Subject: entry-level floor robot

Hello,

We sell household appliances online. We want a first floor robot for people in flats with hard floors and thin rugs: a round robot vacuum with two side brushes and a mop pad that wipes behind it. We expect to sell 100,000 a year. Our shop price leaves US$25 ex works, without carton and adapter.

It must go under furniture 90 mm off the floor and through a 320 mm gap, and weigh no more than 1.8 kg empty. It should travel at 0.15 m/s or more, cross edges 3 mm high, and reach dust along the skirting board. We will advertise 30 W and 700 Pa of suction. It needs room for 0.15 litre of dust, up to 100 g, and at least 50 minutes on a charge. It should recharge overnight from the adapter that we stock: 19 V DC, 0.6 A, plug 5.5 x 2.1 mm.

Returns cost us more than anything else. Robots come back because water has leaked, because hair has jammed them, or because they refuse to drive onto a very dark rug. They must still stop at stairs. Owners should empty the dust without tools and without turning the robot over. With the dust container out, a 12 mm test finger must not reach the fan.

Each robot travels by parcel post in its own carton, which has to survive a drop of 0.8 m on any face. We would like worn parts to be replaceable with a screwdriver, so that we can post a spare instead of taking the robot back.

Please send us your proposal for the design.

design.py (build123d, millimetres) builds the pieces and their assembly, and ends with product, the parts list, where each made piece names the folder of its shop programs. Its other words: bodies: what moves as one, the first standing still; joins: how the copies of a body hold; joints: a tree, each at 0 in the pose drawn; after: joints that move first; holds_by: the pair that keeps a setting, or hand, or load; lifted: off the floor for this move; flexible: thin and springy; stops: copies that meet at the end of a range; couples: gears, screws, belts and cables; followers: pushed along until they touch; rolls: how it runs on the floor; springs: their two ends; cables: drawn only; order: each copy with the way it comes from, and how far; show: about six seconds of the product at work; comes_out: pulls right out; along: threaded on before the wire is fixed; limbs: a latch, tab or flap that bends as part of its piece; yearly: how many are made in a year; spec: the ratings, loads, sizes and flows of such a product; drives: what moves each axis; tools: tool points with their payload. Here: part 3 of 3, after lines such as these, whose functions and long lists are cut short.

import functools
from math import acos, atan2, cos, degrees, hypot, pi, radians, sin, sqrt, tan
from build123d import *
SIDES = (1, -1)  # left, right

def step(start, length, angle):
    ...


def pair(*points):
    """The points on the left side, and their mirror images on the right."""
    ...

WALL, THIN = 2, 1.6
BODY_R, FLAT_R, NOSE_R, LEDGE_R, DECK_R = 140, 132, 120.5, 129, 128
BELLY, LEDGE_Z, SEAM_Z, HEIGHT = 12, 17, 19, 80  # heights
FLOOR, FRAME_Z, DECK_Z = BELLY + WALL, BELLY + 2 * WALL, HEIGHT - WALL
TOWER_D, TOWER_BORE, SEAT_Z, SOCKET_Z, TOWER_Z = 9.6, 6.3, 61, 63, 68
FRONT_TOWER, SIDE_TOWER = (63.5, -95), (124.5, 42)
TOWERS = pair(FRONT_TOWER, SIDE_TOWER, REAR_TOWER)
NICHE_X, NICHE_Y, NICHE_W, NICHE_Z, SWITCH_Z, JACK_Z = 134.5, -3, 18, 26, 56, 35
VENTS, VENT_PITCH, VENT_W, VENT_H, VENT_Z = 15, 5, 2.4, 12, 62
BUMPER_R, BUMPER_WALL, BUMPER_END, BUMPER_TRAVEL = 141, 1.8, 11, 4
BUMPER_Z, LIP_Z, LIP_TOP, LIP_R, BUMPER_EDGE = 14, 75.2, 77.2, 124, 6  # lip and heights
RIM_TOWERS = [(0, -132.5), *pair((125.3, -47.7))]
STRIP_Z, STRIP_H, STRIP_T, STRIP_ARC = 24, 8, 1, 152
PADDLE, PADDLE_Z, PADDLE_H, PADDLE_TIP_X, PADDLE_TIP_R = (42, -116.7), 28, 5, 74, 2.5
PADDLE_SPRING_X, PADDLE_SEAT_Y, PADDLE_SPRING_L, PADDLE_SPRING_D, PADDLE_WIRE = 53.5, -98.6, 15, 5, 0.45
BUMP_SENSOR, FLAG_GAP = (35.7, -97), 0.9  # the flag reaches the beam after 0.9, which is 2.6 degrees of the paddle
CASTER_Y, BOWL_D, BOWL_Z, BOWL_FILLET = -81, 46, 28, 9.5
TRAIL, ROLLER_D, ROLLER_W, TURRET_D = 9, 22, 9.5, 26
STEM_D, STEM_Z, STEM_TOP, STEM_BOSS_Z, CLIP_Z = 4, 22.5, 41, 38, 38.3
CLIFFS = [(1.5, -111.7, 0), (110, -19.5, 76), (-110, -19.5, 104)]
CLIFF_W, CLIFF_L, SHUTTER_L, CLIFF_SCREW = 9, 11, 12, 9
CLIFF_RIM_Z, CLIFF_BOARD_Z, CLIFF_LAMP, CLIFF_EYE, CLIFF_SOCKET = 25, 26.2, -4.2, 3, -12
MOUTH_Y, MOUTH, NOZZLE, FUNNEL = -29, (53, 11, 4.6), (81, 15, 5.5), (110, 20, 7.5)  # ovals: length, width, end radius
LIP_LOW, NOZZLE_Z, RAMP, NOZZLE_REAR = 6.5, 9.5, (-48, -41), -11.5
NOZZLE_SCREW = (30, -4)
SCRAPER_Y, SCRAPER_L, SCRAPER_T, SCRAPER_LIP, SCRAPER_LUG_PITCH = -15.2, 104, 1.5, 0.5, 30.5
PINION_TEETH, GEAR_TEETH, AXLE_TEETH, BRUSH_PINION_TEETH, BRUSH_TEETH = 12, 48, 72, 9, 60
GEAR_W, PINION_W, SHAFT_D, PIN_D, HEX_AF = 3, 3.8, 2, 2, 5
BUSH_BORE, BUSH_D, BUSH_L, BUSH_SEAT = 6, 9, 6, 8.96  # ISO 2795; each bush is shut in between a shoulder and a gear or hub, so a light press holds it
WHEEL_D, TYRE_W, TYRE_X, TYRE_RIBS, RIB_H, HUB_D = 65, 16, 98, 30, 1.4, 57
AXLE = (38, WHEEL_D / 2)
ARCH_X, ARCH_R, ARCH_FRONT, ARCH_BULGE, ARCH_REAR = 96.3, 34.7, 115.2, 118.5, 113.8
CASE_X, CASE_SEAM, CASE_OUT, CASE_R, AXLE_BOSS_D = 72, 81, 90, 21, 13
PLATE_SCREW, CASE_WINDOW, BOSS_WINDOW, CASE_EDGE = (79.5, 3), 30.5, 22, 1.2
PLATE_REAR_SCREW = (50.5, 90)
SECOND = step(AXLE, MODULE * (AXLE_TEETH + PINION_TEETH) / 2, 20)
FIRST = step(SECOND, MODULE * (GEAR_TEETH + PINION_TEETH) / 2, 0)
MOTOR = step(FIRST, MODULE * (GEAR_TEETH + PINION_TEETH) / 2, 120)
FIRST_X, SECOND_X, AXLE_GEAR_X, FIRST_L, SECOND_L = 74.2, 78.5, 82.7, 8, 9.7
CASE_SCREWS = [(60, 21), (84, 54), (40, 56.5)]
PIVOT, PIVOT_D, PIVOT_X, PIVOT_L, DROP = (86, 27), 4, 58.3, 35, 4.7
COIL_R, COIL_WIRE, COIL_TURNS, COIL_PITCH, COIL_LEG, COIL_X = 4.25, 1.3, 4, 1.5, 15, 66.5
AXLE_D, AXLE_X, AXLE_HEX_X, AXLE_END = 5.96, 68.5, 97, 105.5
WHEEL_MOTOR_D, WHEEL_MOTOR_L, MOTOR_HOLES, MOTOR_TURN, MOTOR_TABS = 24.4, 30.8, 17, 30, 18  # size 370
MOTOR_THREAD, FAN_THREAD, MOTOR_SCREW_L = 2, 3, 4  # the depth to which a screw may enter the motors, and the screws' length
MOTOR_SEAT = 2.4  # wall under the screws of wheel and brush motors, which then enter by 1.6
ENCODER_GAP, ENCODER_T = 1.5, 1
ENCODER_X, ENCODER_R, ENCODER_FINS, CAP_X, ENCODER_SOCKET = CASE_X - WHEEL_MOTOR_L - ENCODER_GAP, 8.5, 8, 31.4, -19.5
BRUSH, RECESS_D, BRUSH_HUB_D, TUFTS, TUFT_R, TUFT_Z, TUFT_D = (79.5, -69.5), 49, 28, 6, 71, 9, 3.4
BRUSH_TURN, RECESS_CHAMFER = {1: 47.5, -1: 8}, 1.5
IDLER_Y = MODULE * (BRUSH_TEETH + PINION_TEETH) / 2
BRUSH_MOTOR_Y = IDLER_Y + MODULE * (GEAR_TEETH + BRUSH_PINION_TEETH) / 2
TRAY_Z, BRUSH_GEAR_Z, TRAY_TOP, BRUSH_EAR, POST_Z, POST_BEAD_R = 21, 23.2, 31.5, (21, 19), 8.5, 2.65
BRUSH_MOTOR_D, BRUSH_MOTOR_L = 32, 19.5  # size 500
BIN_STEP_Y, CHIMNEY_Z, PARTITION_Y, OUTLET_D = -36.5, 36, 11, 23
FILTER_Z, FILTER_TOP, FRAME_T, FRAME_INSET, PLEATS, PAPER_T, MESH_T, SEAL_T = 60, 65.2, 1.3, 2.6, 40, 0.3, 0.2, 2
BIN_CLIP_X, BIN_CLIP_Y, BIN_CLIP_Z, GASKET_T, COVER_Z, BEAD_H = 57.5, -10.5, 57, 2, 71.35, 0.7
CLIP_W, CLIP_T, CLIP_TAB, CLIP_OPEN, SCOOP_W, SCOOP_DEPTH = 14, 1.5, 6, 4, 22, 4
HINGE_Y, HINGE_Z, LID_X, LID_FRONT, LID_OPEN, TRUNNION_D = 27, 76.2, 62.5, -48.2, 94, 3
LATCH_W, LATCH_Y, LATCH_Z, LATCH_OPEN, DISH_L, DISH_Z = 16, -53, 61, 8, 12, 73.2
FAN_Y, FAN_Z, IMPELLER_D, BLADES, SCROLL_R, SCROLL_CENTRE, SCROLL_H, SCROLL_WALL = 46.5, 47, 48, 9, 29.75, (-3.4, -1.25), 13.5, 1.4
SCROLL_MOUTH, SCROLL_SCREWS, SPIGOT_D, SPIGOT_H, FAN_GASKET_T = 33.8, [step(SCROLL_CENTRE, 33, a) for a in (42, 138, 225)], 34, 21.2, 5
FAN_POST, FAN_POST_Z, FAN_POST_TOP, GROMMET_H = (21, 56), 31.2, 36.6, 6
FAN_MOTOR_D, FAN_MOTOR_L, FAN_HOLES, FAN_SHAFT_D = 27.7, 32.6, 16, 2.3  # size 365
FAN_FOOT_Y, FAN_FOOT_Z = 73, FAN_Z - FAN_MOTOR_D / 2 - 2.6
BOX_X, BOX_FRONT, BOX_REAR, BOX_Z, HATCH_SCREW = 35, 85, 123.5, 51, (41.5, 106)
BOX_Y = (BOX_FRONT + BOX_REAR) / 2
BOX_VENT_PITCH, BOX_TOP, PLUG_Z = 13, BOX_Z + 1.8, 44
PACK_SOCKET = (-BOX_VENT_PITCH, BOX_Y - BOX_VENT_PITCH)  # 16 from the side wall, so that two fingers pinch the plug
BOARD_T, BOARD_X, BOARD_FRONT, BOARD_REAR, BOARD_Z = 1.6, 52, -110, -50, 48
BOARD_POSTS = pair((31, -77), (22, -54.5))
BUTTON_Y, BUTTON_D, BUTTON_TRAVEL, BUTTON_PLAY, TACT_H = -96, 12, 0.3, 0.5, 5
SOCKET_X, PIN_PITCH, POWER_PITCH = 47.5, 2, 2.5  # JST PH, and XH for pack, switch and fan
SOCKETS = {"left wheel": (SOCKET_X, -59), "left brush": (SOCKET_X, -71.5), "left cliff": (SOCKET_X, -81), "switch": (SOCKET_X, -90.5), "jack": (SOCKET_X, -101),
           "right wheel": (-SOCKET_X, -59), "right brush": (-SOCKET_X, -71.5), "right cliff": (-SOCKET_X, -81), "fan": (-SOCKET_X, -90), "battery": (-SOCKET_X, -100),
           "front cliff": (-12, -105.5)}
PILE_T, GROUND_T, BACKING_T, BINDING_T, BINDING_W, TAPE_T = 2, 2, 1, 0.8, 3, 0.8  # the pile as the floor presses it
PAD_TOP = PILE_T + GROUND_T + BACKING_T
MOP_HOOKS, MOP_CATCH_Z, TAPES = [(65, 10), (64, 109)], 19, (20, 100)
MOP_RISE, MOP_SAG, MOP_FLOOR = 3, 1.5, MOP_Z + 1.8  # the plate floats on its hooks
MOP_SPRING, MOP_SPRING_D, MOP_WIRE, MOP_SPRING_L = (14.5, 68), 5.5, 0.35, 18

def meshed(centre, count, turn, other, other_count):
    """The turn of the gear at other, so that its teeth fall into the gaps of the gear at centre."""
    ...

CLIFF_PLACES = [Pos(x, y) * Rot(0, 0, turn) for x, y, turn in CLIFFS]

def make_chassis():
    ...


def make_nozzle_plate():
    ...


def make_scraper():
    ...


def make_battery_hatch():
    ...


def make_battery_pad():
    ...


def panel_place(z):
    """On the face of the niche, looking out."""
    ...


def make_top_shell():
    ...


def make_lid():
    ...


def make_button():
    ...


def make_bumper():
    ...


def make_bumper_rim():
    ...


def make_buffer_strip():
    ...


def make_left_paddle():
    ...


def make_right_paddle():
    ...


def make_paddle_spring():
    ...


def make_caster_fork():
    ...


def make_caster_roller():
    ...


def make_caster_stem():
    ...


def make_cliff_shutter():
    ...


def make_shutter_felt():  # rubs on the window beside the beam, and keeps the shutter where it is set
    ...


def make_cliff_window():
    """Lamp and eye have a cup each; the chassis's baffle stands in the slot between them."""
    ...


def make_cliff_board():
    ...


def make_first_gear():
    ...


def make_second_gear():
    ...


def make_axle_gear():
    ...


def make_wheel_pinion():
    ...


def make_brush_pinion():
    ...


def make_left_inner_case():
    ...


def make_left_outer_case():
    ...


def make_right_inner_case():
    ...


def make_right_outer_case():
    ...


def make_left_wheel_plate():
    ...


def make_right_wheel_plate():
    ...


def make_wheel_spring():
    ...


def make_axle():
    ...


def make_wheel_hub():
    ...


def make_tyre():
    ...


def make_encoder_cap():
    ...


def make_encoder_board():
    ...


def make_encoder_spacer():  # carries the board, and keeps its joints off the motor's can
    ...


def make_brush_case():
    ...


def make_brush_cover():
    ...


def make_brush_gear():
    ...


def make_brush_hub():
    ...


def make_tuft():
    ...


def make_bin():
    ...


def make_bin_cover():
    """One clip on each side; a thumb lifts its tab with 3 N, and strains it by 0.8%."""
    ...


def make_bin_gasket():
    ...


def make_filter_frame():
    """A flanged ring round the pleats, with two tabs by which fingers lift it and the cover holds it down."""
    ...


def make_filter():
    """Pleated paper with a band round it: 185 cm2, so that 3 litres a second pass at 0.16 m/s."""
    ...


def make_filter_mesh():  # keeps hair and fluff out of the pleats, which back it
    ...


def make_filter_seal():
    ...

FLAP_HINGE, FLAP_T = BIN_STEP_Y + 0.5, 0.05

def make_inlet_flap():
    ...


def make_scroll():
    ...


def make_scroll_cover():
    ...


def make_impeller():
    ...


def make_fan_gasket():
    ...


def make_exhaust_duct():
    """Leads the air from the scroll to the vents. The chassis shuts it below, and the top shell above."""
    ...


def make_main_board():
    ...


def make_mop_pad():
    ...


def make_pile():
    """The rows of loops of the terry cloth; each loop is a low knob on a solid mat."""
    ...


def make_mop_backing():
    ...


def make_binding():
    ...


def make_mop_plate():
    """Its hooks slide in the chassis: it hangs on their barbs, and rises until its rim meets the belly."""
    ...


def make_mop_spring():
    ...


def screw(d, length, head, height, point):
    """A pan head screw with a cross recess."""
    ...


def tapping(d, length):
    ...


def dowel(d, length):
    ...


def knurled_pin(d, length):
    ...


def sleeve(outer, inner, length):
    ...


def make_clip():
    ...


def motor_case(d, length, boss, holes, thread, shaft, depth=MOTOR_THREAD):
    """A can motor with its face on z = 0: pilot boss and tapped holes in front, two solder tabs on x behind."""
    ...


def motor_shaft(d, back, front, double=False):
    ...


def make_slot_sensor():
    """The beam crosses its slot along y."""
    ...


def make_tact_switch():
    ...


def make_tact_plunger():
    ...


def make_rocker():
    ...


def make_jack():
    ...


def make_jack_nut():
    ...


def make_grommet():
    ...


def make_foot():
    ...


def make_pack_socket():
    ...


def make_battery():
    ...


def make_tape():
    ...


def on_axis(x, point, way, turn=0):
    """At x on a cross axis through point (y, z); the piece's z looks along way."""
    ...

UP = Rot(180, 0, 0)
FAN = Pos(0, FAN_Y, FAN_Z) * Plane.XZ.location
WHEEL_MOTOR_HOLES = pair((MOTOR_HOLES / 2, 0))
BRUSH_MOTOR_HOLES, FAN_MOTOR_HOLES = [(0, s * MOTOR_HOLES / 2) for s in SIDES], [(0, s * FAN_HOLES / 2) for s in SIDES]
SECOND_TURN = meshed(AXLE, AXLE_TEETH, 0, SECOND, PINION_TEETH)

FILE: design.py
FIRST_TURN = meshed(SECOND, GEAR_TEETH, SECOND_TURN, FIRST, PINION_TEETH)
MOTOR_PINION_TURN = meshed(FIRST, GEAR_TEETH, FIRST_TURN, MOTOR, PINION_TEETH)
IDLER_TURN = {s: meshed((0, 0), BRUSH_TEETH, BRUSH_TURN[s], (0, IDLER_Y), PINION_TEETH) for s in SIDES}
BRUSH_PINION_TURN = {s: meshed((0, IDLER_Y), GEAR_TEETH, IDLER_TURN[s], (0, BRUSH_MOTOR_Y), BRUSH_PINION_TEETH) for s in SIDES}
COVER_TOP, BOARD_TOP = TRAY_TOP + WALL, BOARD_Z + BOARD_T


def brush_at(s, y=0, z=0, turn=0):
    return Pos(s * BRUSH[0], BRUSH[1] + y, z) * Rot(0, 0, turn)


def encoder_at(s):
    return on_axis(s * ENCODER_X, MOTOR, -s, 180 if s > 0 else 0)


if __name__ == "__main__":
    screw_10, small_screw, case_screw = tapping(2.6, 10), tapping(2.2, 9.5), tapping(2.2, 16)
    m3, m25 = (lambda length: screw(3, length, 5.6, 2.4, (2.3, 0.36))), (lambda length: screw(2.5, length, 5, 2.1, (1.9, 0.3)))
    wheel_motor_screw, axle_screw, motor_screw = m3(MOTOR_SCREW_L), m3(8), m25(MOTOR_SCREW_L)
    washer, small_washer, wide_washer, bush = sleeve(7, 3.2, 0.5), sleeve(6, 2.7, 0.5), sleeve(9, 3.2, 0.8), sleeve(BUSH_D, BUSH_BORE, BUSH_L)
    gear_pin, idler_pin, pivot_pin = dowel(PIN_D, 18), dowel(PIN_D, 14), knurled_pin(PIVOT_D, PIVOT_L)
    wheel_motor = motor_case(WHEEL_MOTOR_D, WHEEL_MOTOR_L, (6.4, 1.6), WHEEL_MOTOR_HOLES, 3, SHAFT_D)
    brush_motor = motor_case(BRUSH_MOTOR_D, BRUSH_MOTOR_L, (6.4, 1.6), BRUSH_MOTOR_HOLES, 2.5, SHAFT_D)
    fan_motor = motor_case(FAN_MOTOR_D, FAN_MOTOR_L, (10, 2.5), FAN_MOTOR_HOLES, 2.5, FAN_SHAFT_D, FAN_THREAD)
    wheel_rotor, brush_rotor = motor_shaft(SHAFT_D, CASE_X - CAP_X, 6.5, double=True), motor_shaft(SHAFT_D, BRUSH_MOTOR_L + 1, 6.5)
    first_gear, second_gear, axle_gear, wheel_pinion = make_first_gear(), make_second_gear(), make_axle_gear(), make_wheel_pinion()
    axle, hub, tyre, wheel_spring, cap, encoder_board = make_axle(), make_wheel_hub(), make_tyre(), make_wheel_spring(), make_encoder_cap(), make_encoder_board()
    tray, tray_cover, brush_gear, brush_pinion, brush_hub, tuft = make_brush_case(), make_brush_cover(), make_brush_gear(), make_brush_pinion(), make_brush_hub(), make_tuft()
    shutter, felt, window, cliff_board = make_cliff_shutter(), make_shutter_felt(), make_cliff_window(), make_cliff_board()
    sensor, paddle_spring, grommet, tape = make_slot_sensor(), make_paddle_spring(), make_grommet(), make_tape()
    spacer, mop_spring = make_encoder_spacer(), make_mop_spring()

    assembly = Compound(children=[
        Location() * make_chassis(),  # Chassis-1
        Location() * make_top_shell(),  # Top shell-1
        Location() * make_lid(),  # Lid-1
        Pos(0, BUTTON_Y) * make_button(),  # Button-1
        *[Pos(x, y, SEAT_Z) * UP * screw_10 for x, y in TOWERS],  # Shell screw
        panel_place(SWITCH_Z) * make_rocker(),  # Rocker switch-1
        panel_place(JACK_Z) * make_jack(),  # Charging jack-1
        panel_place(JACK_Z) * Pos(0, 0, -WALL - 0.6) * UP * make_jack_nut(),  # Jack nut-1

        Location() * make_bumper(),  # Bumper-1
        Location() * make_bumper_rim(),  # Bumper rim-1
        Pos(0, 0, STRIP_Z) * make_buffer_strip(),  # Buffer strip-1
        *[Pos(x, y, SEAT_Z) * UP * screw_10 for x, y in RIM_TOWERS],  # Rim screw
        Pos(*PADDLE, PADDLE_Z) * make_left_paddle(),  # Left paddle-1
        Pos(-PADDLE[0], PADDLE[1], PADDLE_Z) * make_right_paddle(),  # Right paddle-1
        *[Pos(s * PADDLE_SPRING_X, PADDLE_SEAT_Y, PADDLE_Z + PADDLE_H / 2) * Rot(90, 0, 0) * paddle_spring for s in SIDES],  # Paddle spring
        *[Pos(x, y, PADDLE_Z + PADDLE_H + 0.3) * small_washer for x, y in pair(PADDLE)],  # Paddle washer
        *[Pos(x, y, PADDLE_Z + PADDLE_H + 0.8) * small_screw for x, y in pair(PADDLE)],  # Paddle screw

        Pos(0, CASTER_Y) * make_caster_fork(),  # Caster fork-1
        Pos(0, CASTER_Y, STEM_Z) * make_caster_stem(),  # Caster stem-1
        Pos(0, CASTER_Y, CLIP_Z) * make_clip(),  # Caster clip-1
        on_axis(0, (CASTER_Y - TRAIL, ROLLER_D / 2), 1) * make_caster_roller(),  # Caster roller-1
        on_axis(8, (CASTER_Y - TRAIL, ROLLER_D / 2), -1) * knurled_pin(3, 16),  # Roller pin-1

        Location() * make_left_wheel_plate(),  # Left wheel plate-1
        Location() * make_right_wheel_plate(),  # Right wheel plate-1
        *[Pos(s * x, y, z) * UP * screw_10 for s in SIDES for (x, y), z in ((PLATE_SCREW, BELLY + 0.6), (PLATE_REAR_SCREW, BELLY))],  # Plate screw
        *[on_axis(s * PIVOT_X, PIVOT, s) * pivot_pin for s in SIDES],  # Pivot pin
        *[on_axis(s * COIL_X, PIVOT, 1, -90) * wheel_spring for s in SIDES],  # Wheel spring
        Plane.YZ.location * make_left_inner_case(),  # Left inner case-1
        Plane.YZ.location * make_left_outer_case(),  # Left outer case-1
        Plane.YZ.location * make_right_inner_case(),  # Right inner case-1
        Plane.YZ.location * make_right_outer_case(),  # Right outer case-1
        *[on_axis(s * CASE_OUT, point, s) * case_screw for s in SIDES for point in CASE_SCREWS],  # Case screw
        *[on_axis(s * x, AXLE, -s) * bush for s in SIDES for x in (FIRST_X - 0.2, ARCH_X)],  # Axle bush
        *[on_axis(s * CASE_X, point, s) * gear_pin for s in SIDES for point in (FIRST, SECOND)],  # Gear pin
        *[on_axis(s * CASE_X, MOTOR, s, MOTOR_TURN) * wheel_motor for s in SIDES],  # Wheel motor
        *[on_axis(s * CASE_X, MOTOR, s) * wheel_rotor for s in SIDES],  # Wheel rotor
        *[on_axis(s * (CASE_X + MOTOR_SEAT), step(MOTOR, t * MOTOR_HOLES / 2, MOTOR_TURN), s) * wheel_motor_screw for s in SIDES for t in SIDES],  # Wheel motor screw
        *[on_axis(s * (FIRST_X - 0.2), MOTOR, s, MOTOR_PINION_TURN) * wheel_pinion for s in SIDES],  # Wheel pinion
        *[on_axis(s * FIRST_X, FIRST, s, FIRST_TURN) * first_gear for s in SIDES],  # First gear

        *[on_axis(s * SECOND_X, SECOND, s, SECOND_TURN) * second_gear for s in SIDES],  # Second gear
        *[on_axis(s * AXLE_GEAR_X, AXLE, s) * axle_gear for s in SIDES],  # Axle gear
        *[on_axis(s * AXLE_X, AXLE, s) * axle for s in SIDES],  # Axle
        *[on_axis(s * TYRE_X, AXLE, s) * hub for s in SIDES],  # Wheel hub
        *[on_axis(s * TYRE_X, AXLE, s) * tyre for s in SIDES],  # Tyre
        *[on_axis(s * (AXLE_END + WALL), AXLE, s) * washer for s in SIDES],  # Axle washer
        *[on_axis(s * (AXLE_END + WALL + 0.5), AXLE, s) * washer for s in SIDES],  # Axle spring washer
        *[on_axis(s * (AXLE_END + WALL + 1), AXLE, s) * axle_screw for s in SIDES],  # Axle screw
        *[encoder_at(s) * encoder_board for s in SIDES],  # Encoder board
        *[encoder_at(s) * Pos(0, 0, -ENCODER_GAP) * spacer for s in SIDES],  # Encoder spacer
        *[encoder_at(s) * Pos(0, ENCODER_R, ENCODER_T) * sensor for s in SIDES],  # Encoder sensor
        *[on_axis(s * CAP_X, MOTOR, s) * cap for s in SIDES],  # Encoder cap

        *[brush_at(s) * tray for s in SIDES],  # Brush case
        *[brush_at(s) * tray_cover for s in SIDES],  # Brush cover
        *[brush_at(s) * Pos(x, y, COVER_TOP) * screw_10 for s in SIDES for x, y in pair(BRUSH_EAR)],  # Brush drive screw
        *[brush_at(s, 0, LEDGE_Z) * bush for s in SIDES],  # Brush bush
        *[brush_at(s, IDLER_Y, COVER_TOP - 14) * idler_pin for s in SIDES],  # Idler pin
        *[brush_at(s, BRUSH_MOTOR_Y, COVER_TOP, 90) * UP * brush_motor for s in SIDES],  # Brush motor
        *[brush_at(s, BRUSH_MOTOR_Y, COVER_TOP) * UP * brush_rotor for s in SIDES],  # Brush rotor
        *[brush_at(s, BRUSH_MOTOR_Y, COVER_TOP - MOTOR_SEAT, 90) * Pos(x, y) * UP * motor_screw for s in SIDES for x, y in BRUSH_MOTOR_HOLES],  # Brush motor screw
        *[brush_at(s, BRUSH_MOTOR_Y, TRAY_TOP - 0.2, BRUSH_PINION_TURN[s]) * UP * brush_pinion for s in SIDES],  # Brush pinion
        *[brush_at(s, IDLER_Y, TRAY_TOP - 0.5, IDLER_TURN[s]) * UP * first_gear for s in SIDES],  # First gear
        *[brush_at(s, turn=BRUSH_TURN[s]) * brush_gear for s in SIDES],  # Brush gear
        *[brush_at(s, turn=BRUSH_TURN[s]) * brush_hub for s in SIDES],  # Brush hub
        *[brush_at(s, turn=BRUSH_TURN[s] + 360 * k / TUFTS) * tuft for s in SIDES for k in range(TUFTS)],  # Tuft

        *[place * shutter for place in CLIFF_PLACES],  # Cliff shutter
        *[place * Pos(0, 0, FLOOR - 0.5) * felt for place in CLIFF_PLACES],  # Shutter felt
        *[place * window for place in CLIFF_PLACES],  # Cliff window
        *[place * Pos(0, 0, CLIFF_BOARD_Z) * cliff_board for place in CLIFF_PLACES],  # Cliff board
        *[place * Pos(CLIFF_SCREW, 0, CLIFF_BOARD_Z + BOARD_T) * small_screw for place in CLIFF_PLACES],  # Cliff screw

        Location() * make_nozzle_plate(),  # Nozzle plate-1
        Pos(0, SCRAPER_Y) * make_scraper(),  # Scraper-1
        *[Pos(x, y, BELLY) * UP * screw_10 for x, y in pair(NOZZLE_SCREW)],  # Nozzle screw
        Location() * make_bin(),  # Bin-1
        Location() * make_bin_cover(),  # Bin cover-1
        Pos(0, 0, COVER_Z - GASKET_T) * make_bin_gasket(),  # Bin gasket-1
        Location() * make_filter_frame(),  # Filter frame-1
        Location() * make_filter(),  # Filter-1
        Pos(0, 0, FILTER_Z - MESH_T) * make_filter_mesh(),  # Filter mesh-1
        Pos(0, 0, FILTER_Z + FRAME_T) * make_filter_seal(),  # Filter seal-1
        Location() * make_inlet_flap(),  # Inlet flap-1

        FAN * make_scroll(),  # Scroll-1
        FAN * make_scroll_cover(),  # Scroll cover-1
        FAN * make_impeller(),  # Impeller-1
        FAN * Pos(0, 0, SPIGOT_H) * make_fan_gasket(),  # Fan gasket-1
        FAN * fan_motor,  # Fan motor-1
        FAN * motor_shaft(FAN_SHAFT_D, FAN_MOTOR_L + 1, 9.5),  # Fan rotor-1
        *[FAN * Pos(x, y, THIN) * motor_screw for x, y in FAN_MOTOR_HOLES],  # Fan motor screw
        *[FAN * Pos(x, y, SCROLL_H + 1.5) * small_screw for x, y in SCROLL_SCREWS],  # Scroll screw
        *[Pos(x, y, (FAN_POST_Z + FAN_POST_TOP) / 2) * grommet for x, y in pair(FAN_POST)],  # Fan grommet
        *[Pos(x, y, FAN_POST_TOP) * wide_washer for x, y in pair(FAN_POST)],  # Fan washer
        *[Pos(x, y, FAN_POST_TOP + 0.8) * screw_10 for x, y in pair(FAN_POST)],  # Fan screw
        Pos(0, FAN_FOOT_Y, FAN_FOOT_Z) * UP * make_foot(),  # Fan foot-1
        Location() * make_exhaust_duct(),  # Exhaust duct-1

        Pos(0, 0, BOARD_Z) * make_main_board(),  # Main board-1
        *[Pos(x, y, BOARD_TOP) * screw_10 for x, y in BOARD_POSTS],  # Board screw
        *[Pos(x, y, BOARD_Z) * UP * sensor for x, y in pair(BUMP_SENSOR)],  # Bumper sensor
        Pos(0, BUTTON_Y, BOARD_TOP) * make_tact_switch(),  # Start switch-1
        Pos(0, BUTTON_Y, BOARD_TOP) * make_tact_plunger(),  # Start plunger-1
        Pos(0, BOX_Y, FLOOR) * make_battery(),  # Battery-1
        Pos(*PACK_SOCKET, BOX_TOP) * make_pack_socket(),  # Pack socket-1
        Pos(0, BOX_Y, BOX_Z - 3) * make_battery_pad(),  # Battery pad-1
        Location() * make_battery_hatch(),  # Battery hatch-1
        *[Pos(x, y, BELLY) * UP * screw_10 for x, y in pair(HATCH_SCREW)],  # Hatch screw

        Location() * make_mop_plate(),  # Mop plate-1
        *[Pos(x, y, MOP_FLOOR) * mop_spring for x, y in pair(MOP_SPRING)],  # Mop spring
        *[Pos(0, y, PAD_TOP + TAPE_T) * tape for y in TAPES],  # Hook tape
        *[Pos(0, y, PAD_TOP) * tape for y in TAPES],  # Loop tape
        Pos(0, 0, PAD_TOP - BACKING_T) * make_mop_backing(),  # Mop backing-1
        Pos(0, 0, PILE_T) * make_mop_pad(),  # Mop pad-1
        Location() * make_pile(),  # Pad pile-1
        Location() * make_binding(),  # Pad binding-1
    ])


# ---------------------------------------------------------------- product

NAMES = {1: "left", -1: "right"}
X, Y, Z = (lambda s=1: [s, 0, 0]), (lambda s=1: [0, s, 0]), (lambda s=1: [0, 0, s])
CHASSIS_BLACK, SHELL_BLACK, GREY, WHITE = "#303032 plastic", "#161618 plastic", "#505053 plastic", "#e8e6dc plastic"
ACETAL = "acetal (POM)"


def all_of(name, count):
    return [f"{name}-{k + 1}" for k in range(count)]


def of(s, name, each=1):
    """The copies of a piece that belong to one side."""
    return all_of(name, 2 * each)[each * (s < 0):][:each]


def one(s, name):
    return of(s, name)[0]


def handed(s, name):
    return f"{NAMES[s].title()} {name}-1"


def idler(s):
    """The wheel's first gear serves in the brush drives too."""
    return f"First gear-{3 if s > 0 else 4}"


def made(name, material, finish, **more):
    return {name: {"folder": name.lower().replace(" ", "_"), "material": material, "finish": finish, **more}}


def tapped(points, d, pitch, depth=MOTOR_THREAD):
    return [{"male": False, "d": d, "pitch": pitch, "from": [x, y, 0], "to": [x, y, -depth]} for x, y in points]


def motor(name, bought, grams, threads):
    return {f"{name} motor": {"bought": bought, "material": "steel", "finish": "zinc steel", "grams": grams - 1, "threads": threads},
            f"{name} rotor": {"bought": bought, "material": "steel", "finish": "steel"}}


def put(copies, way=None, travel=None, **more):
    return {"put": [copies] if isinstance(copies, str) else copies, **({"from": way, "travel": travel} if way else {}), **more}


def group(name, *steps):
    return {"group": name, "steps": list(steps)}


def wheel_steps(s):
    out, inside, side = X(s), X(-s), NAMES[s]
    return [
        group(f"{side} encoder", put(one(s, "Encoder board")), put(one(s, "Encoder sensor"), inside, 10)),
        group(f"{side} axle", put(one(s, "Axle")), put(one(s, "Axle gear"), inside, 25)),
        group(f"{side} tyre", put(one(s, "Wheel hub")), put(one(s, "Tyre"), out, 20)),
        group(f"{side} module",
              put(handed(s, "inner case")), put(of(s, "Axle bush", 2)[0], out, 20), put(of(s, "Gear pin", 2), out, 15),
              put([one(s, "Wheel motor"), one(s, "Wheel rotor")], inside, 12), put(of(s, "Wheel motor screw", 2), out, 15), put(one(s, "Wheel pinion"), out, 12),
              put(one(s, "Encoder spacer"), inside, 15), put(f"@{side} encoder", inside, 15), put(one(s, "Encoder cap"), inside, 12),
              put(one(s, "First gear"), out, 20), put(one(s, "Second gear"), out, 20), put(f"@{side} axle", out, 25),
              put(handed(s, "outer case"), out, 30), put(of(s, "Axle bush", 2)[1], out, 20), put(of(s, "Case screw", 3), out, 20),
              put(f"@{side} tyre", out, 15), put(one(s, "Axle washer"), out, 12), put(one(s, "Axle spring washer"), out, 12), put(one(s, "Axle screw"), out, 20),
              put(one(s, "Wheel spring"), inside, 14), put(handed(s, "wheel plate"), Z(-1), 40), put(one(s, "Pivot pin"), inside, 40))]


def brush_steps(s):
    side = NAMES[s]
    return [
        group(f"{side} brush motor", put(one(s, "Brush cover")), put([one(s, "Brush motor"), one(s, "Brush rotor")], Z(), 12),
              put(of(s, "Brush motor screw", 2), Z(-1), 10), put(one(s, "Brush pinion"), Z(-1), 10)),
        group(f"{side} brush drive", put(one(s, "Brush case")), put(one(s, "Brush bush"), Z(), 18), put(one(s, "Idler pin"), Z(), 15),
              put(one(s, "Brush gear"), Z(), 28), put(idler(s), Z(), 15), put(f"@{side} brush motor", Z(), 12)),
        group(f"{side} brush", put(one(s, "Brush hub")), *(put(name, [*step((0, 0), 1, BRUSH_TURN[s] + 360 * k / TUFTS), 0], 12) for k, name in enumerate(of(s, "Tuft", TUFTS))))]


def lead(d, colour, points, start=(0, 0, 1), end=None, last="frame", moving=0):
    """A cable through points; the last few of them lie on a moving body."""
    ways = [start, *([b - a for a, b in zip(p, q)] for p, q in zip(points, points[2:])), end or [b - a for a, b in zip(*points[-2:])]]
    bodies = ["frame"] * (len(points) - moving) + [last] * moving
    return {"d": d, "finish": f"{colour} plastic", "through": [[body, list(p), list(way)] for body, p, way in zip(bodies, points, ways)]}


def loom(colours, d, points, across, pins, row=(0, -1, 0), **more):
    """Cores side by side: they fan out to the pins at both ends, and lie along across between them."""
    spread = [[PIN_PITCH * v for v in row], *[[(d + 0.05) * v for v in across]] * (len(points) - 2), [PIN_PITCH * v for v in pins]]
    return [lead(d, colour, [[p + (k - (len(colours) - 1) / 2) * v for p, v in zip(point, way)] for point, way in zip(points, spread)], **more) for k, colour in enumerate(colours)]


def plug(name, pin=0):
    x, y = SOCKETS[name]
    return x, y + pin, BOARD_TOP + 6


SENSOR_CORES, PACK_CORES = ("red", "yellow", "black"), ((1, "red"), (0, "white"), (-1, "black"))


def side_leads(s):
    side, (x, y, turn) = NAMES[s], CLIFFS[1]
    m = lambda *points: [(s * x, y, z) for x, y, z in points]
    tab_y, tab_z, eye = BRUSH[1] + BRUSH_MOTOR_Y, COVER_TOP + BRUSH_MOTOR_L + 3.4, step((x, y), CLIFF_SOCKET, turn)
    front_tab = (BRUSH[0] - 5, -56, 62), (BRUSH[0], tab_y - MOTOR_TABS / 2, tab_z)
    rear_tab = (BRUSH[0] + 5 * s - 3, -51 - 3 * s, 61 + s), (BRUSH[0] + 4 * s, -35, 62), (BRUSH[0], tab_y + MOTOR_TABS / 2, tab_z)
    socket = (ENCODER_X + 6, MOTOR[0], MOTOR[1] + ENCODER_SOCKET)
    # Both cliff boards are one piece, turned, so the right lead makes a half twist on its way
    cliff_across, cliff_pins = [0.7, -0.7, 0] if s > 0 else Z(), [*step((0, 0), 1, CLIFFS[1 if s > 0 else 2][2] - 90), 0]
    return [
        *loom(("red", "black", "orange", "white", "blue", "blue"), 0.9, [plug(f"{side} wheel"), *m((57, -56, 64), (68.5, -40, 61), (68.8, 10, 56), (68.8, 34, 47), (65, 52, 34), (55, 64, socket[2]), socket)],
              Z(), Y(-s), end=X(-s), last=f"{side} arm", moving=3),
        # Red goes to the front tab on the left and to the rear tab on the right, so that the brushes turn against each other
        lead(1.2, "red", [plug(f"{side} brush", 1), *m((53, -69, 61.5), *(front_tab if s > 0 else rear_tab))], end=Z(-1)),
        lead(1.2, "black", [plug(f"{side} brush", -1), *m((54, -71.5, 61.5), *(rear_tab if s > 0 else front_tab))], end=Z(-1)),
        *loom(SENSOR_CORES, 1, [plug(f"{side} cliff"), *m((55, -80, 62), (80, -68, 54), (103, -41, 47), (*eye, CLIFF_BOARD_Z + BOARD_T + 6))], cliff_across, cliff_pins, end=Z(-1))]


def service_loop(r, z):
    """Slack for the leads of the top shell: back over the left gearcase, and forward again over the wheel arch."""
    x, y = ARCH_X - 2, 52
    return [(x - r, -40, z - 1), (x - r, 5, z), (x - r, y, z), (x, y + r, z), (x + r, y, z), (x + r, 18, z)]


SWITCH_TAB_X, JACK_TAB_X, FAN_TAB_Y = NICHE_X - 16.8, NICHE_X - 12.5, FAN_Y + FAN_MOTOR_L + 2
PADDLE_SWING = 7.2
BIN_OUT = {"latch": LATCH_OPEN, "lid": LID_OPEN, "bin": HEIGHT - NOZZLE_Z}

product = {
    "name": "Robot vacuum with mop pad",
    "yearly": 100000,
    "pieces": {
        **made("Chassis", "ABS", CHASSIS_BLACK), **made("Top shell", "ABS", SHELL_BLACK), **made("Lid", "ABS", GREY), **made("Button", "PC", "#c8ccd0 plastic"),
        **made("Bumper", "ABS", GREY), **made("Bumper rim", "ABS", "#444446 plastic"), **made("Buffer strip", "rubber EPDM", "#b4b4b6 rubber"),
        **made("Left paddle", ACETAL, SHELL_BLACK), **made("Right paddle", ACETAL, SHELL_BLACK), **made("Paddle spring", "spring steel", "steel"),
        **made("Caster fork", ACETAL, SHELL_BLACK), **made("Caster roller", "PA6", "#28282a plastic"), **made("Caster stem", "cold-heading steel C10C", "zinc steel"),
        **made("Left wheel plate", "ABS", CHASSIS_BLACK), **made("Right wheel plate", "ABS", CHASSIS_BLACK), **made("Wheel spring", "spring steel", "steel"),
        **made("Left inner case", "ABS", SHELL_BLACK), **made("Left outer case", "ABS", SHELL_BLACK), **made("Right inner case", "ABS", SHELL_BLACK), **made("Right outer case", "ABS", SHELL_BLACK),
        **made("Wheel pinion", "brass C360", "brass"), **made("First gear", ACETAL, WHITE), **made("Second gear", "PA6", "#d8cfae plastic"), **made("Axle gear", ACETAL, WHITE),
        **made("Axle", "cold-heading steel C10C", "steel", threads=[{"male": False, "d": 3, "pitch": 0.5, "from": [0, 0, AXLE_END - AXLE_X], "to": [0, 0, AXLE_END - AXLE_X - 8]}]),
        **made("Wheel hub", "ABS", SHELL_BLACK), **made("Tyre", "TPE", "#2c2c2e rubber"), **made("Encoder cap", ACETAL, SHELL_BLACK), **made("Encoder board", "FR4", "green"),
        **made("Encoder spacer", "PET", WHITE),
        **made("Brush case", "ABS", SHELL_BLACK), **made("Brush cover", ACETAL, SHELL_BLACK), **made("Brush pinion", "brass C360", "brass"), **made("Brush gear", "PA6", "#d8cfae plastic"),
        **made("Brush hub", "PP", "#222224 plastic"),
        **made("Cliff shutter", ACETAL, "#404042 plastic"), **made("Shutter felt", "felt", "black felt"), **made("Cliff window", "PC", "#0a0608 plastic"), **made("Cliff board", "FR4", "green"),
        **made("Nozzle plate", "ABS", "#242426 plastic"), **made("Scraper", "rubber EPDM", "#505052 rubber"),
        **made("Bin", "ABS", "#b0b2b4 plastic"), **made("Bin cover", "ABS", "clear"), **made("Bin gasket", "foam", "grey foam"),
        **made("Filter frame", "ABS", GREY), **made("Filter mesh", "fabric", "#6c6c6e fabric"), **made("Filter seal", "foam", "grey foam"), **made("Inlet flap", "PET", "clear", flexible=True),
        **made("Scroll", "ABS", "#8a9098 plastic"), **made("Scroll cover", "ABS", "#8a9098 plastic"), **made("Impeller", "ABS", WHITE), **made("Fan gasket", "foam", "black foam"),
        **made("Exhaust duct", "ABS", SHELL_BLACK), **made("Mop spring", "stainless steel 304", "steel"),
        **made("Main board", "FR4", "green"), **made("Battery pad", "foam", "black foam"), **made("Battery hatch", "ABS", CHASSIS_BLACK),
        **made("Mop plate", "ABS", "#4a4a4c plastic"), **made("Mop backing", "fabric", "white fabric"), **made("Mop pad", "fabric", "#7cc4e4 fabric"),

        **motor("Wheel", "DC motor RF-370 12 V 1.8 W 6500 rpm, double shaft, both ends knurled", 51, tapped(WHEEL_MOTOR_HOLES, 3, 0.5)),
        **motor("Brush", "DC motor RF-500TB 12 V 0.9 W 4300 rpm, knurled shaft, face tapped M2.5", 45, tapped(BRUSH_MOTOR_HOLES, 2.5, 0.45)),
        **motor("Fan", "DC motor RS-365 12 V 10 W 16000 rpm, knurled shaft, face tapped M2.5", 68, tapped(FAN_MOTOR_HOLES, 2.5, 0.45, FAN_THREAD)),
        "Battery": {"bought": "Li-ion battery pack 3 x 18650, 11.1 V 2500 mAh, with protection board and thermistor", "material": "lithium cells", "finish": "#2a62c8 plastic", "grams": 150},
        "Filter": {"bought": "pleated fine filter pack 97 x 45 x 5, class E10", "material": "felt", "finish": "white felt", "grams": 2},
        "Rocker switch": {"bought": "SWITCH rocker"}, "Charging jack": {"bought": "JACK 5.5x2.1"}, "Jack nut": {"bought": "ISO4035 M8x1"},
        **{name: {"bought": "tact switch 6 x 6 x 5, 1.6 N", "material": "PA6", "finish": "black plastic", "grams": 0.15} for name in ("Start switch", "Start plunger")},
        **{name: {"bought": "infrared slot sensor ITR20403", "material": "PC", "finish": "black plastic", "grams": 0.2} for name in ("Bumper sensor", "Encoder sensor")},
        **{name: {"bought": "sintered bronze bush 6 x 9 x 6, ISO 2795", "material": "sintered bronze", "finish": "bronze"} for name in ("Axle bush", "Brush bush")},
        "Tuft": {"bought": "bundle of nylon bristles 0.2 x 65", "material": "PA6", "finish": "#1c1c1c plastic", "grams": 0.4, "flexible": True},
        "Fan grommet": {"bought": "rubber grommet 5 x 8 x 11", "material": "rubber", "finish": "black rubber"}, "Fan foot": {"bought": "FOOT 10x3"},
        "Pack socket": {"bought": "snap-in panel connector, 3 ways, 3 A, keyed", "material": "PA6", "finish": "black plastic", "grams": 1},
        **{name: {"bought": "hook-and-loop fastener 20 x 100", "material": "fabric", "finish": "black fabric"} for name in ("Hook tape", "Loop tape")},
        "Pad pile": {"bought": "twisted microfibre yarn, 600 tex", "material": "fabric", "finish": "#80c6e6 fabric", "grams": 12},
        "Pad binding": {"bought": "polyester binding tape 12 wide", "material": "fabric", "finish": "#3fa3d2 fabric"},
        **{f"{name} screw": {"bought": "TAPPING 2.6x10", "finish": "blackened steel"} for name in ("Shell", "Rim", "Plate", "Brush drive", "Nozzle", "Board", "Hatch", "Fan")},
        **{f"{name} screw": {"bought": "TAPPING 2.2x9.5"} for name in ("Paddle", "Cliff", "Scroll")},
        "Case screw": {"bought": "TAPPING 2.2x16"},
        # These four machine screws come with a nylon locking patch on the thread, which their names leave out
        "Wheel motor screw": {"bought": "ISO7045 M3x4"}, "Axle screw": {"bought": "ISO7045 M3x8"}, "Brush motor screw": {"bought": "ISO7045 M2.5x4"}, "Fan motor screw": {"bought": "ISO7045 M2.5x4"},
        "Axle washer": {"bought": "ISO7089 M3"}, "Axle spring washer": {"bought": "DIN137 M3"}, "Paddle washer": {"bought": "ISO7089 M2.5"}, "Caster clip": {"bought": "DIN6799 3.2"},
        "Fan washer": {"bought": "wide washer 3.2 x 9 x 0.8, ISO 7093", "material": "steel", "finish": "zinc steel"},
        "Gear pin": {"bought": "ISO2338 2x18"}, "Idler pin": {"bought": "ISO2338 2x14"},
        **{name: {"bought": f"pin {size}, one end knurled", "material": "stainless steel 304", "finish": "steel"} for name, size in (("Pivot pin", f"{PIVOT_D} x {PIVOT_L}"), ("Roller pin", "3 x 16"))},
    },
    "bodies": {
        "frame": ["Chassis-1"],
        **{f"{NAMES[s]} {body}": copies for s in SIDES for body, copies in {
            "arm": [handed(s, "inner case"), handed(s, "outer case"), *of(s, "Case screw", 3), *of(s, "Axle bush", 2), *of(s, "Gear pin", 2), *of(s, "Wheel motor screw", 2),
                    *(one(s, name) for name in ("Wheel motor", "Encoder spacer", "Encoder board", "Encoder sensor"))],
            "wheel": [one(s, name) for name in ("Axle", "Axle gear", "Wheel hub", "Tyre", "Axle washer", "Axle spring washer", "Axle screw")],
            "second gear": [one(s, "Second gear")],
            "first gear": [one(s, "First gear")],
            "wheel rotor": [one(s, name) for name in ("Wheel rotor", "Wheel pinion", "Encoder cap")],
            "brush": [one(s, "Brush gear"), one(s, "Brush hub"), *of(s, "Tuft", TUFTS)],
            "brush idler": [idler(s)],
            "brush rotor": [one(s, "Brush rotor"), one(s, "Brush pinion")],
            "paddle": [handed(s, "paddle")]}.items()},
        "fan": ["Fan rotor-1", "Impeller-1"],
        "caster": ["Caster fork-1", "Caster stem-1", "Caster clip-1", "Roller pin-1"],
        "roller": ["Caster roller-1"],
        "bumper": ["Bumper-1", "Bumper rim-1", "Buffer strip-1", *all_of("Rim screw", 3)],
        **{f"shutter {k}": [f"Cliff shutter-{k}", f"Shutter felt-{k}"] for k in (1, 2, 3)},
        "lid": ["Lid-1"],
        "bin": ["Bin-1", "Filter frame-1", "Filter-1", "Filter mesh-1", "Filter seal-1", "Inlet flap-1"],
        "bin cover": ["Bin cover-1", "Bin gasket-1"],
        "mop": ["Mop plate-1", *all_of("Hook tape", 2), *all_of("Loop tape", 2), "Mop backing-1", "Mop pad-1", "Pad pile-1", "Pad binding-1"],
        "button": ["Button-1", "Start plunger-1"],
    },
    "joins": [
        *(join for s in SIDES for join in [
            [of(s, "Axle bush", 2)[0], handed(s, "inner case"), "press"], [of(s, "Axle bush", 2)[1], handed(s, "outer case"), "press"],
            *([pin, handed(s, "inner case"), "press"] for pin in of(s, "Gear pin", 2)),
            [one(s, "Wheel pinion"), one(s, "Wheel rotor"), "press"], [one(s, "Encoder cap"), one(s, "Wheel rotor"), "press"],
            [one(s, "Encoder spacer"), one(s, "Wheel motor"), "glue"], [one(s, "Encoder board"), one(s, "Wheel motor"), "solder"], [one(s, "Encoder sensor"), one(s, "Encoder board"), "solder"],
            [one(s, "Axle gear"), one(s, "Axle"), "press"], [one(s, "Tyre"), one(s, "Wheel hub"), "overmould"], [one(s, "Pivot pin"), handed(s, "wheel plate"), "press"],
            [one(s, "Brush bush"), one(s, "Brush case"), "press"], [one(s, "Idler pin"), one(s, "Brush case"), "press"], [one(s, "Brush pinion"), one(s, "Brush rotor"), "press"],
            [one(s, "Brush hub"), one(s, "Brush gear"), "press"], *([name, one(s, "Brush hub"), "overmould"] for name in of(s, "Tuft", TUFTS)),
            [one(s, "Bumper sensor"), "Main board-1", "solder"], [one(s, "Hook tape"), "Mop plate-1", "glue"], [one(s, "Loop tape"), "Mop backing-1", "sew"]]),
        ["Buffer strip-1", "Bumper-1", "glue"], ["Rocker switch-1", "Top shell-1", "snap"], ["Start switch-1", "Main board-1", "solder"], ["Button-1", "Start plunger-1", "rests"],
        ["Caster stem-1", "Caster fork-1", "press"], ["Roller pin-1", "Caster fork-1", "press"],
        ["Nozzle plate-1", "Chassis-1", "snap"], ["Mop plate-1", "Chassis-1", "snap"], ["Battery pad-1", "Chassis-1", "glue"], ["Pack socket-1", "Chassis-1", "snap"], ["Fan foot-1", "Chassis-1", "glue"],
        ["Bin cover-1", "Bin-1", "snap"], ["Bin gasket-1", "Bin cover-1", "glue"], *([f"{name}-1", "Filter frame-1", "glue"] for name in ("Filter", "Filter mesh", "Filter seal")), ["Inlet flap-1", "Bin-1", "glue"],
        ["Impeller-1", "Fan rotor-1", "press"], ["Fan gasket-1", "Scroll cover-1", "glue"],
        ["Pad pile-1", "Mop pad-1", "sew"], ["Mop pad-1", "Mop backing-1", "sew"], ["Pad binding-1", "Mop pad-1", "sew"],
    ],
    "joints": [
        *(joint for s, n in NAMES.items() for joint in [
            {"name": f"{n} suspension", "type": "hinge", "on": "frame", "moves": f"{n} arm", "at": [s * CASE_SEAM, *PIVOT], "axis": X(), "range": [0, DROP], "lifted": True},
            *({"name": f"{n} {name}", "type": "hinge", "on": f"{n} arm", "moves": f"{n} {name}", "at": [s * x, *point], "axis": X()}
              for name, x, point in (("wheel", CASE_SEAM, AXLE), ("second gear", CASE_SEAM, SECOND), ("first gear", CASE_SEAM, FIRST), ("wheel rotor", CASE_X, MOTOR))),
            *({"name": f"{n} {name}", "type": "hinge", "on": "frame", "moves": f"{n} {name}", "at": [s * BRUSH[0], BRUSH[1] + y, z], "axis": Z(-s)}
              for name, y, z in (("brush", 0, TRAY_Z), ("brush idler", IDLER_Y, BRUSH_GEAR_Z + 4), ("brush rotor", BRUSH_MOTOR_Y, COVER_TOP))),
            {"name": f"{n} paddle", "type": "hinge", "on": "frame", "moves": f"{n} paddle", "at": [s * PADDLE[0], PADDLE[1], PADDLE_Z], "axis": Z(s), "range": [0, PADDLE_SWING]}]),
        {"name": "fan", "type": "hinge", "on": "frame", "moves": "fan", "at": [0, FAN_Y, FAN_Z], "axis": Y(-1)},
        {"name": "caster", "type": "hinge", "on": "frame", "moves": "caster", "at": [0, CASTER_Y, BOWL_Z], "axis": Z()},
        {"name": "roller", "type": "hinge", "on": "caster", "moves": "roller", "at": [0, CASTER_Y - TRAIL, ROLLER_D / 2], "axis": X()},
        {"name": "bumper", "type": "slide", "on": "frame", "moves": "bumper", "at": [0, FRONT_TOWER[1], LIP_Z], "axis": Y(), "range": [0, BUMPER_TRAVEL]},
        *({"name": f"shutter {k}", "type": "slide", "on": "frame", "moves": f"shutter {k}", "at": [x, y, FLOOR], "axis": [*step((0, 0), 1, turn), 0], "range": [0, CLIFF_L],
           "holds_by": [f"Shutter felt-{k}", f"Cliff window-{k}"]} for k, (x, y, turn) in enumerate(CLIFFS, 1)),
        {"name": "lid", "type": "hinge", "on": "frame", "moves": "lid", "at": [0, HINGE_Y, HINGE_Z], "axis": X(-1), "range": [0, LID_OPEN], "after": {"latch": LATCH_OPEN}, "holds_by": "hand"},
        {"name": "bin", "type": "slide", "on": "frame", "moves": "bin", "at": [0, MOUTH_Y, FRAME_Z], "axis": Z(), "range": [0, HEIGHT - NOZZLE_Z], "after": {"latch": LATCH_OPEN, "lid": LID_OPEN}, "comes_out": True, "holds_by": "hand"},
        {"name": "bin cover", "type": "slide", "on": "bin", "moves": "bin cover", "at": [0, BIN_CLIP_Y, COVER_Z], "axis": Z(), "range": [0, 25], "comes_out": True, "holds_by": ["Bin cover-1", "Bin-1"],
         "after": {**BIN_OUT, **{f"{n} clip": CLIP_OPEN for n in NAMES.values()}}},
        {"name": "mop", "type": "slide", "on": "frame", "moves": "mop", "at": [0, MOP_SPRING[1], BELLY], "axis": Z(), "range": [-MOP_SAG, MOP_RISE], "lifted": True, "holds_by": "load"},
        {"name": "button", "type": "slide", "on": "frame", "moves": "button", "at": [0, BUTTON_Y, DECK_Z], "axis": Z(-1), "range": [0, BUTTON_TRAVEL], "holds_by": ["Start plunger-1", "Start switch-1"]},
    ],
    "limbs": [
        {"name": "latch", "of": "Lid-1", "box": [[-LATCH_W, LATCH_Y - 3, LATCH_Z + 2.7], [LATCH_W, LATCH_Y + 3, HEIGHT + 1]], "at": [0, LATCH_Y + 1.6, LATCH_Z + 2.7], "axis": X(-1), "range": [0, LATCH_OPEN]},
        *({"name": f"{n} clip", "of": "Bin cover-1", "box": [[s * (BIN_CLIP_X + 0.5) - 2, BIN_CLIP_Y - CLIP_W, FRAME_Z], [s * (BIN_CLIP_X + 0.5) + 2, BIN_CLIP_Y + CLIP_W, COVER_Z - 0.5]],
           "at": [s * (BIN_CLIP_X + CLIP_T / 2), BIN_CLIP_Y, COVER_Z - 0.5], "axis": Y(-s), "range": [0, CLIP_OPEN], "after": BIN_OUT} for s, n in NAMES.items()),
        {"name": "flap", "of": "Inlet flap-1", "box": [[-40, FLAP_HINGE, CHIMNEY_Z - 1], [40, 0, CHIMNEY_Z + 2]], "at": [0, FLAP_HINGE, CHIMNEY_Z + FLAP_T / 2], "axis": X(), "range": [0, 50]},
    ],
    "stops": [
        *(stop for s, n in NAMES.items() for stop in [
            {"joint": f"{n} suspension", "at": 0, "between": [handed(s, "outer case"), "Chassis-1"]},
            {"joint": f"{n} suspension", "at": DROP, "between": [handed(s, "outer case"), handed(s, "wheel plate")]}]),
        *({"joint": "bumper", "at": at, "between": ["Bumper-1", "Top shell-1"]} for at in (0, BUMPER_TRAVEL)),
        *({"joint": f"shutter {k}", "at": at, "between": [f"Cliff shutter-{k}", "Chassis-1"]} for k in (1, 2, 3) for at in (0, CLIFF_L)),
        {"joint": "lid", "at": 0, "between": ["Lid-1", "Chassis-1"]}, {"joint": "lid", "at": LID_OPEN, "between": ["Lid-1", "Chassis-1"]},
        {"joint": "bin", "at": 0, "between": ["Bin-1", "Chassis-1"]},
        *({"joint": "mop", "at": at, "between": ["Mop plate-1", "Chassis-1"]} for at in (-MOP_SAG, MOP_RISE)),
        *({"joint": "button", "at": at, "between": ["Start plunger-1", "Start switch-1"]} for at in (0, BUTTON_TRAVEL)),
    ],
    "couples": [couple for s, n in NAMES.items() for couple in [
        {"follows": f"{n} second gear", "drive": f"{n} wheel", "ratio": -AXLE_TEETH / PINION_TEETH, "between": [one(s, "Second gear"), one(s, "Axle gear")]},
        {"follows": f"{n} first gear", "drive": f"{n} second gear", "ratio": -GEAR_TEETH / PINION_TEETH, "between": [one(s, "First gear"), one(s, "Second gear")]},
        {"follows": f"{n} wheel rotor", "drive": f"{n} first gear", "ratio": -GEAR_TEETH / PINION_TEETH, "between": [one(s, "Wheel pinion"), one(s, "First gear")]},
        {"follows": f"{n} brush idler", "drive": f"{n} brush", "ratio": -BRUSH_TEETH / PINION_TEETH, "between": [idler(s), one(s, "Brush gear")]},
        {"follows": f"{n} brush rotor", "drive": f"{n} brush idler", "ratio": -GEAR_TEETH / BRUSH_PINION_TEETH, "between": [one(s, "Brush pinion"), idler(s)]}]],
    "followers": [{"joint": f"{n} paddle", "between": [handed(s, "paddle"), "Bumper-1"], "toward": -1} for s, n in NAMES.items()],
    "springs": [spring for s, n in NAMES.items() for spring in [
        {"copy": one(s, "Wheel spring"), "from": ["frame", [s * COIL_X + 3.8, PIVOT[0] + COIL_LEG, PIVOT[1] - COIL_R]], "to": [f"{n} arm", [s * COIL_X - 3.8, PIVOT[0] - COIL_LEG, PIVOT[1] - COIL_R]]},
        {"copy": one(s, "Paddle spring"), "from": ["frame", [s * PADDLE_SPRING_X, PADDLE_SEAT_Y, PADDLE_Z + PADDLE_H / 2]],
         "to": [f"{n} paddle", [s * PADDLE_SPRING_X, PADDLE_SEAT_Y - PADDLE_SPRING_L, PADDLE_Z + PADDLE_H / 2]]},
        {"copy": one(s, "Mop spring"), "from": ["mop", [s * MOP_SPRING[0], MOP_SPRING[1], MOP_FLOOR]], "to": ["frame", [s * MOP_SPRING[0], MOP_SPRING[1], MOP_FLOOR + MOP_SPRING_L]]}]],
    "rolls": {"along": Y(-1), "wheels": [["left wheel", "Tyre-1"], ["right wheel", "Tyre-2"], ["roller", "Caster roller-1"]]},
    "drives": [  # speeds at the pack's 11.1 V
        *({"joint": f"{n} wheel", "by": [one(s, "Wheel motor"), one(s, "Wheel rotor")], "rated": 0.17, "peak": 0.6, "speed": 375} for s, n in NAMES.items()),
        *({"joint": f"{n} brush", "by": [one(s, "Brush motor"), one(s, "Brush rotor")], "rated": 0.04, "peak": 0.15, "speed": 890} for s, n in NAMES.items()),
        {"joint": "fan", "by": ["Fan motor-1", "Fan rotor-1"], "rated": 0.004, "peak": 0.025, "speed": 88000},
    ],
    "tools": [{"on": "Bin-1", "at": [0, MOUTH_Y, NOZZLE_Z], "payload_kg": 0.1}],

    # Rails: pack 11.1 V, 1.4 A running, through the 3 A fuse F1 and the rocker switch, which is the stop and cuts every drive;
    #        3.3 V, 85 mA, from U2 for the controller U1, which switches the lamps of all sensors off when it sleeps (0.2 mA);
    #        19 V from the jack through the 1 A fuse F3 to the charger U7, which works without U1, wakes a flat pack, and feeds it 0.5 A to 12.6 V ahead of the rocker switch.
    # Wheel motors: bridges U3 and U4, which limit at 1 A, six-core lead with the encoder's supply and signal, to J1 and J6.
    #        U1 reverses them only along the track just driven, as the encoders count it, and forgets that track whenever it wakes and when all three cliff boards lose the floor.
    # Brush motors: Q1 and Q2, each with a shunt by which U1 stops a stalled brush (0.3 A), red and black leads to J2 and J7.
    # Fan: Q3 with a shunt, and the resettable fuse F2, which trips at 2.5 A of the 4 A of a stall, red and black leads to J9.
    # Cliff boards: three-core leads to J3, J8 and J11; Q7 pulses their lamps, and U1 takes the dark reading off the lit one.
    # Bumper sensors and start switch: soldered to the main board.
    # Pack with its thermistor, which U7 reads: its own lead, 100 long, to the socket in the battery box, and on to J10.
    # Rocker switch: J4.  Jack: J5, the only four-way plug, so that 19 V fits no other socket.  Their leads lie in a loop over the left wheel, and reach with the top shell held 150 above the chassis.
    # Between two boards, pin 1 goes to pin 1.  Each lead ends in a keyed plug or on a solder tab; the plugs aren't drawn
    "cables": [
        *side_leads(1), *side_leads(-1),
        *loom(SENSOR_CORES, 1, [plug("front cliff"), (-12, -111.5, 62), (-11.5, -117.5, 53), (-10.8, -114, 43), (CLIFFS[0][0] + CLIFF_SOCKET, CLIFFS[0][1], CLIFF_BOARD_Z + BOARD_T + 6)], X(), Y(-1), row=X(), end=Z(-1)),
        *(lead(1.5, "red", [plug("switch", k * POWER_PITCH / 2), (53, -87 + k, 65 + k), (70, -76, 66 + k), *service_loop(9, 72.5 + k), (106, -1 + k, SWITCH_Z + 9 + 2 * k), (SWITCH_TAB_X, NICHE_Y, SWITCH_Z + 3.5 * k)], end=X())
          for k in SIDES),
        *(lead(1.3, colour, [plug("jack", PIN_PITCH + k), (51, -94 + k, 70 + k), (57, -85, 71 + k), (73, -74, 70.5 + k), *service_loop(13, 72.5 + k), (111, -9, 62 + k), (108 + k, -8, 44 + k), (JACK_TAB_X, NICHE_Y, JACK_Z + 1.5 * k)], end=X())
          for k, colour in ((1, "red"), (-1, "black"))),
        *(lead(1.5, colour, [plug("fan", k * POWER_PITCH / 2), (-53, -86 + k, 66 + k), (-66, -62, 69 + k), (-68.5, -30, 67 + k), (-68.5, 10, 67 + k), (-68, 42, 68 + k), (-54, 56, 69 + k), (-28, 68, 69 + k),
                             (k * MOTOR_TABS / 2 - 3, FAN_TAB_Y, 60 + 3 * k), (k * MOTOR_TABS / 2, FAN_TAB_Y, FAN_Z + 0.8)], end=Z(-1)) for k, colour in ((1, "red"), (-1, "black"))),
        *(lead(1.5, colour, [plug("battery", k * POWER_PITCH), (-49 + 1.6 * k, -96 + 2 * k, 70), (-58 + 1.6 * k, -81, 72.5), (-69.5 + 1.6 * k, -55, 72.5), (-69.5 + 1.6 * k, -10, 72.5), (-69.5 + 1.6 * k, 42, 72.5), (-54 + 2 * k, 66, 72.5),
                             (-21 + 2.4 * k, 86, 70), (PACK_SOCKET[0] + k * POWER_PITCH, PACK_SOCKET[1], BOX_TOP + 6)], end=Z(-1)) for k, colour in PACK_CORES),
        *(lead(1.5, colour, [(PACK_SOCKET[0] + k * POWER_PITCH, PACK_SOCKET[1], PLUG_Z), (-6 + k, 88.3, 36 + 1.6 * k), (22, 87.5, 34.5 + 1.6 * k), (29.5 - 1.6 * k, 88, 41),
                             (22, 89, 47.3 - 1.6 * k), (8, 90, 46 - 1.6 * k), (1 + 1.6 * k, 96, 44)], start=Z(-1), end=Y()) for k, colour in PACK_CORES),
    ],
    "order": [
        *(item for s in SIDES for item in wheel_steps(s) + brush_steps(s)),
        group("caster", put("Caster fork-1"), put("Caster stem-1", Z(-1), 45), put("Caster roller-1", Z(-1), 25), put("Roller pin-1", X(), 20)),
        *(group(f"shutter {k}", put(f"Cliff shutter-{k}"), put(f"Shutter felt-{k}", Z(), 5)) for k in (1, 2, 3)),
        group("fan", put("Scroll-1"), put(["Fan motor-1", "Fan rotor-1"], Y(), 15), put(all_of("Fan motor screw", 2), Y(-1), 20), put("Impeller-1", Y(-1), 15),
              put("Scroll cover-1", Y(-1), 10), put(all_of("Scroll screw", 3), Y(-1), 15), put("Fan gasket-1", Y(-1), 10), put(all_of("Fan grommet", 2), Y(), 12)),
        group("board", put("Main board-1"), put(all_of("Bumper sensor", 2), Z(-1), 10), put(["Start switch-1", "Start plunger-1"], Z(), 10)),
        group("filter", put("Filter frame-1"), put("Filter-1", Z(-1), 10), put("Filter mesh-1", Z(-1), 5), put("Filter seal-1", Z(), 15)),
        group("bin cover", put("Bin cover-1"), put("Bin gasket-1", Z(-1), 15)),
        group("bin", put("Bin-1"), put("Inlet flap-1", Z(), 40), put("@filter", Z(), 15), put("@bin cover", Z(), 30)),
        group("bumper", put("Bumper-1"), put("Buffer strip-1", Y(-1), 120)),
        group("top", put("Top shell-1"), put("Rocker switch-1", X(), 25), put("Charging jack-1", X(), 20), put("Jack nut-1", X(-1), 15), put("Button-1", Z(-1), 65)),
        group("nozzle", put("Nozzle plate-1"), put("Scraper-1", Z(), 15)),
        group("pad", put("Mop pad-1"), put("Pad pile-1", Z(-1), 10), put("Mop backing-1", Z(), 10), put("Pad binding-1", in_place="wound"), *(put(of(s, "Hook tape") + of(s, "Loop tape"), Z(), 5) for s in SIDES)),
        group("mop", put("Mop plate-1"), put("@pad", Z(-1), 10), put(all_of("Mop spring", 2), Z(), 10)),

        put("Chassis-1"),
        *(item for s in SIDES for item in (put(f"@{NAMES[s]} module", Z(-1), 70), put(of(s, "Plate screw", 2), Z(-1), 15))),
        put("@caster", Z(-1), 35), put("Caster clip-1", X(-1), 12),
        *(put(f"@shutter {k}", Z(), 20) for k in (1, 2, 3)), put(all_of("Cliff window", 3), Z(), 20), put(all_of("Cliff board", 3), Z(), 15), put(all_of("Cliff screw", 3), Z(), 15),
        *(item for s in SIDES for item in (put(f"@{NAMES[s]} brush drive", Z(), 40), put(of(s, "Brush drive screw", 2), Z(), 15))),
        put("Pack socket-1", Z(), 10), put("Fan foot-1", Z(), 10), put("@fan", Z(), 70), put(all_of("Fan washer", 2), Z(), 15), put(all_of("Fan screw", 2), Z(), 25), put("Exhaust duct-1", Z(), 70),
        *(group(f"{NAMES[s]} paddle", put(handed(s, "paddle")), put(one(s, "Paddle spring"), Y(), 8)) for s in SIDES),
        *(put(f"@{NAMES[s]} paddle", Z(), 15) for s in SIDES), put(all_of("Paddle washer", 2), Z(), 10), put(all_of("Paddle screw", 2), Z(), 15),
        put("@board", Z(), 35), put(all_of("Board screw", 4), Z(), 15),
        put("@bin", Z(), 75), put("Lid-1", Z(), 20), put("@bumper", Y(-1), 120), put("@top", Z(), 70), put(all_of("Shell screw", 6), Z(-1), 65),
        put("Bumper rim-1", Z(-1), 60), put(all_of("Rim screw", 3), Z(-1), 65),
        put("@nozzle", Z(-1), 20), put(all_of("Nozzle screw", 2), Z(-1), 15),
        put("Battery pad-1", Z(-1), 45), put("Battery-1", Z(-1), 45), put("Battery hatch-1", Z(-1), 10), put(all_of("Hatch screw", 2), Z(-1), 15),
        put("@mop", Z(-1), 25), put("@left brush", Z(-1), 15), put("@right brush", Z(-1), 15),
    ],
    "show": [
        {"move": {"button": BUTTON_TRAVEL}, "seconds": 0.3},
        {"move": {"button": 0, "caster": 180, "left brush": 240, "right brush": 240, "fan": 1000}, "seconds": 0.6},
        {"move": {"roll": 400, "left brush": 1440, "right brush": 1440, "fan": 6000}, "seconds": 2.2, "steady": True},
        {"move": {"bumper": BUMPER_TRAVEL, "left brush": 1600, "right brush": 1600, "fan": 6700}, "seconds": 0.3},
        {"move": {"bumper": 0, "caster": 0, "roll": 250, "left brush": 2160, "right brush": 2160, "fan": 9000}, "seconds": 1.2},
        {"move": {"latch": LATCH_OPEN}, "seconds": 0.2},
        {"move": {"lid": LID_OPEN}, "seconds": 0.8},
        {"move": {"bin": 50}, "seconds": 0.8},
    ],
    "spec": {
        "grams": 1560,
        "size": [None, None, HEIGHT], "volts": 11.1, "watts": 30,
        "flows": [{"of": "air", "bar": 0.007, "in": [0, MOUTH_Y, NOZZLE_Z + 3], "out": [0, BODY_R - 10, VENT_Z], "open": {"flap": 50}, "bore": 6}],
    },
}
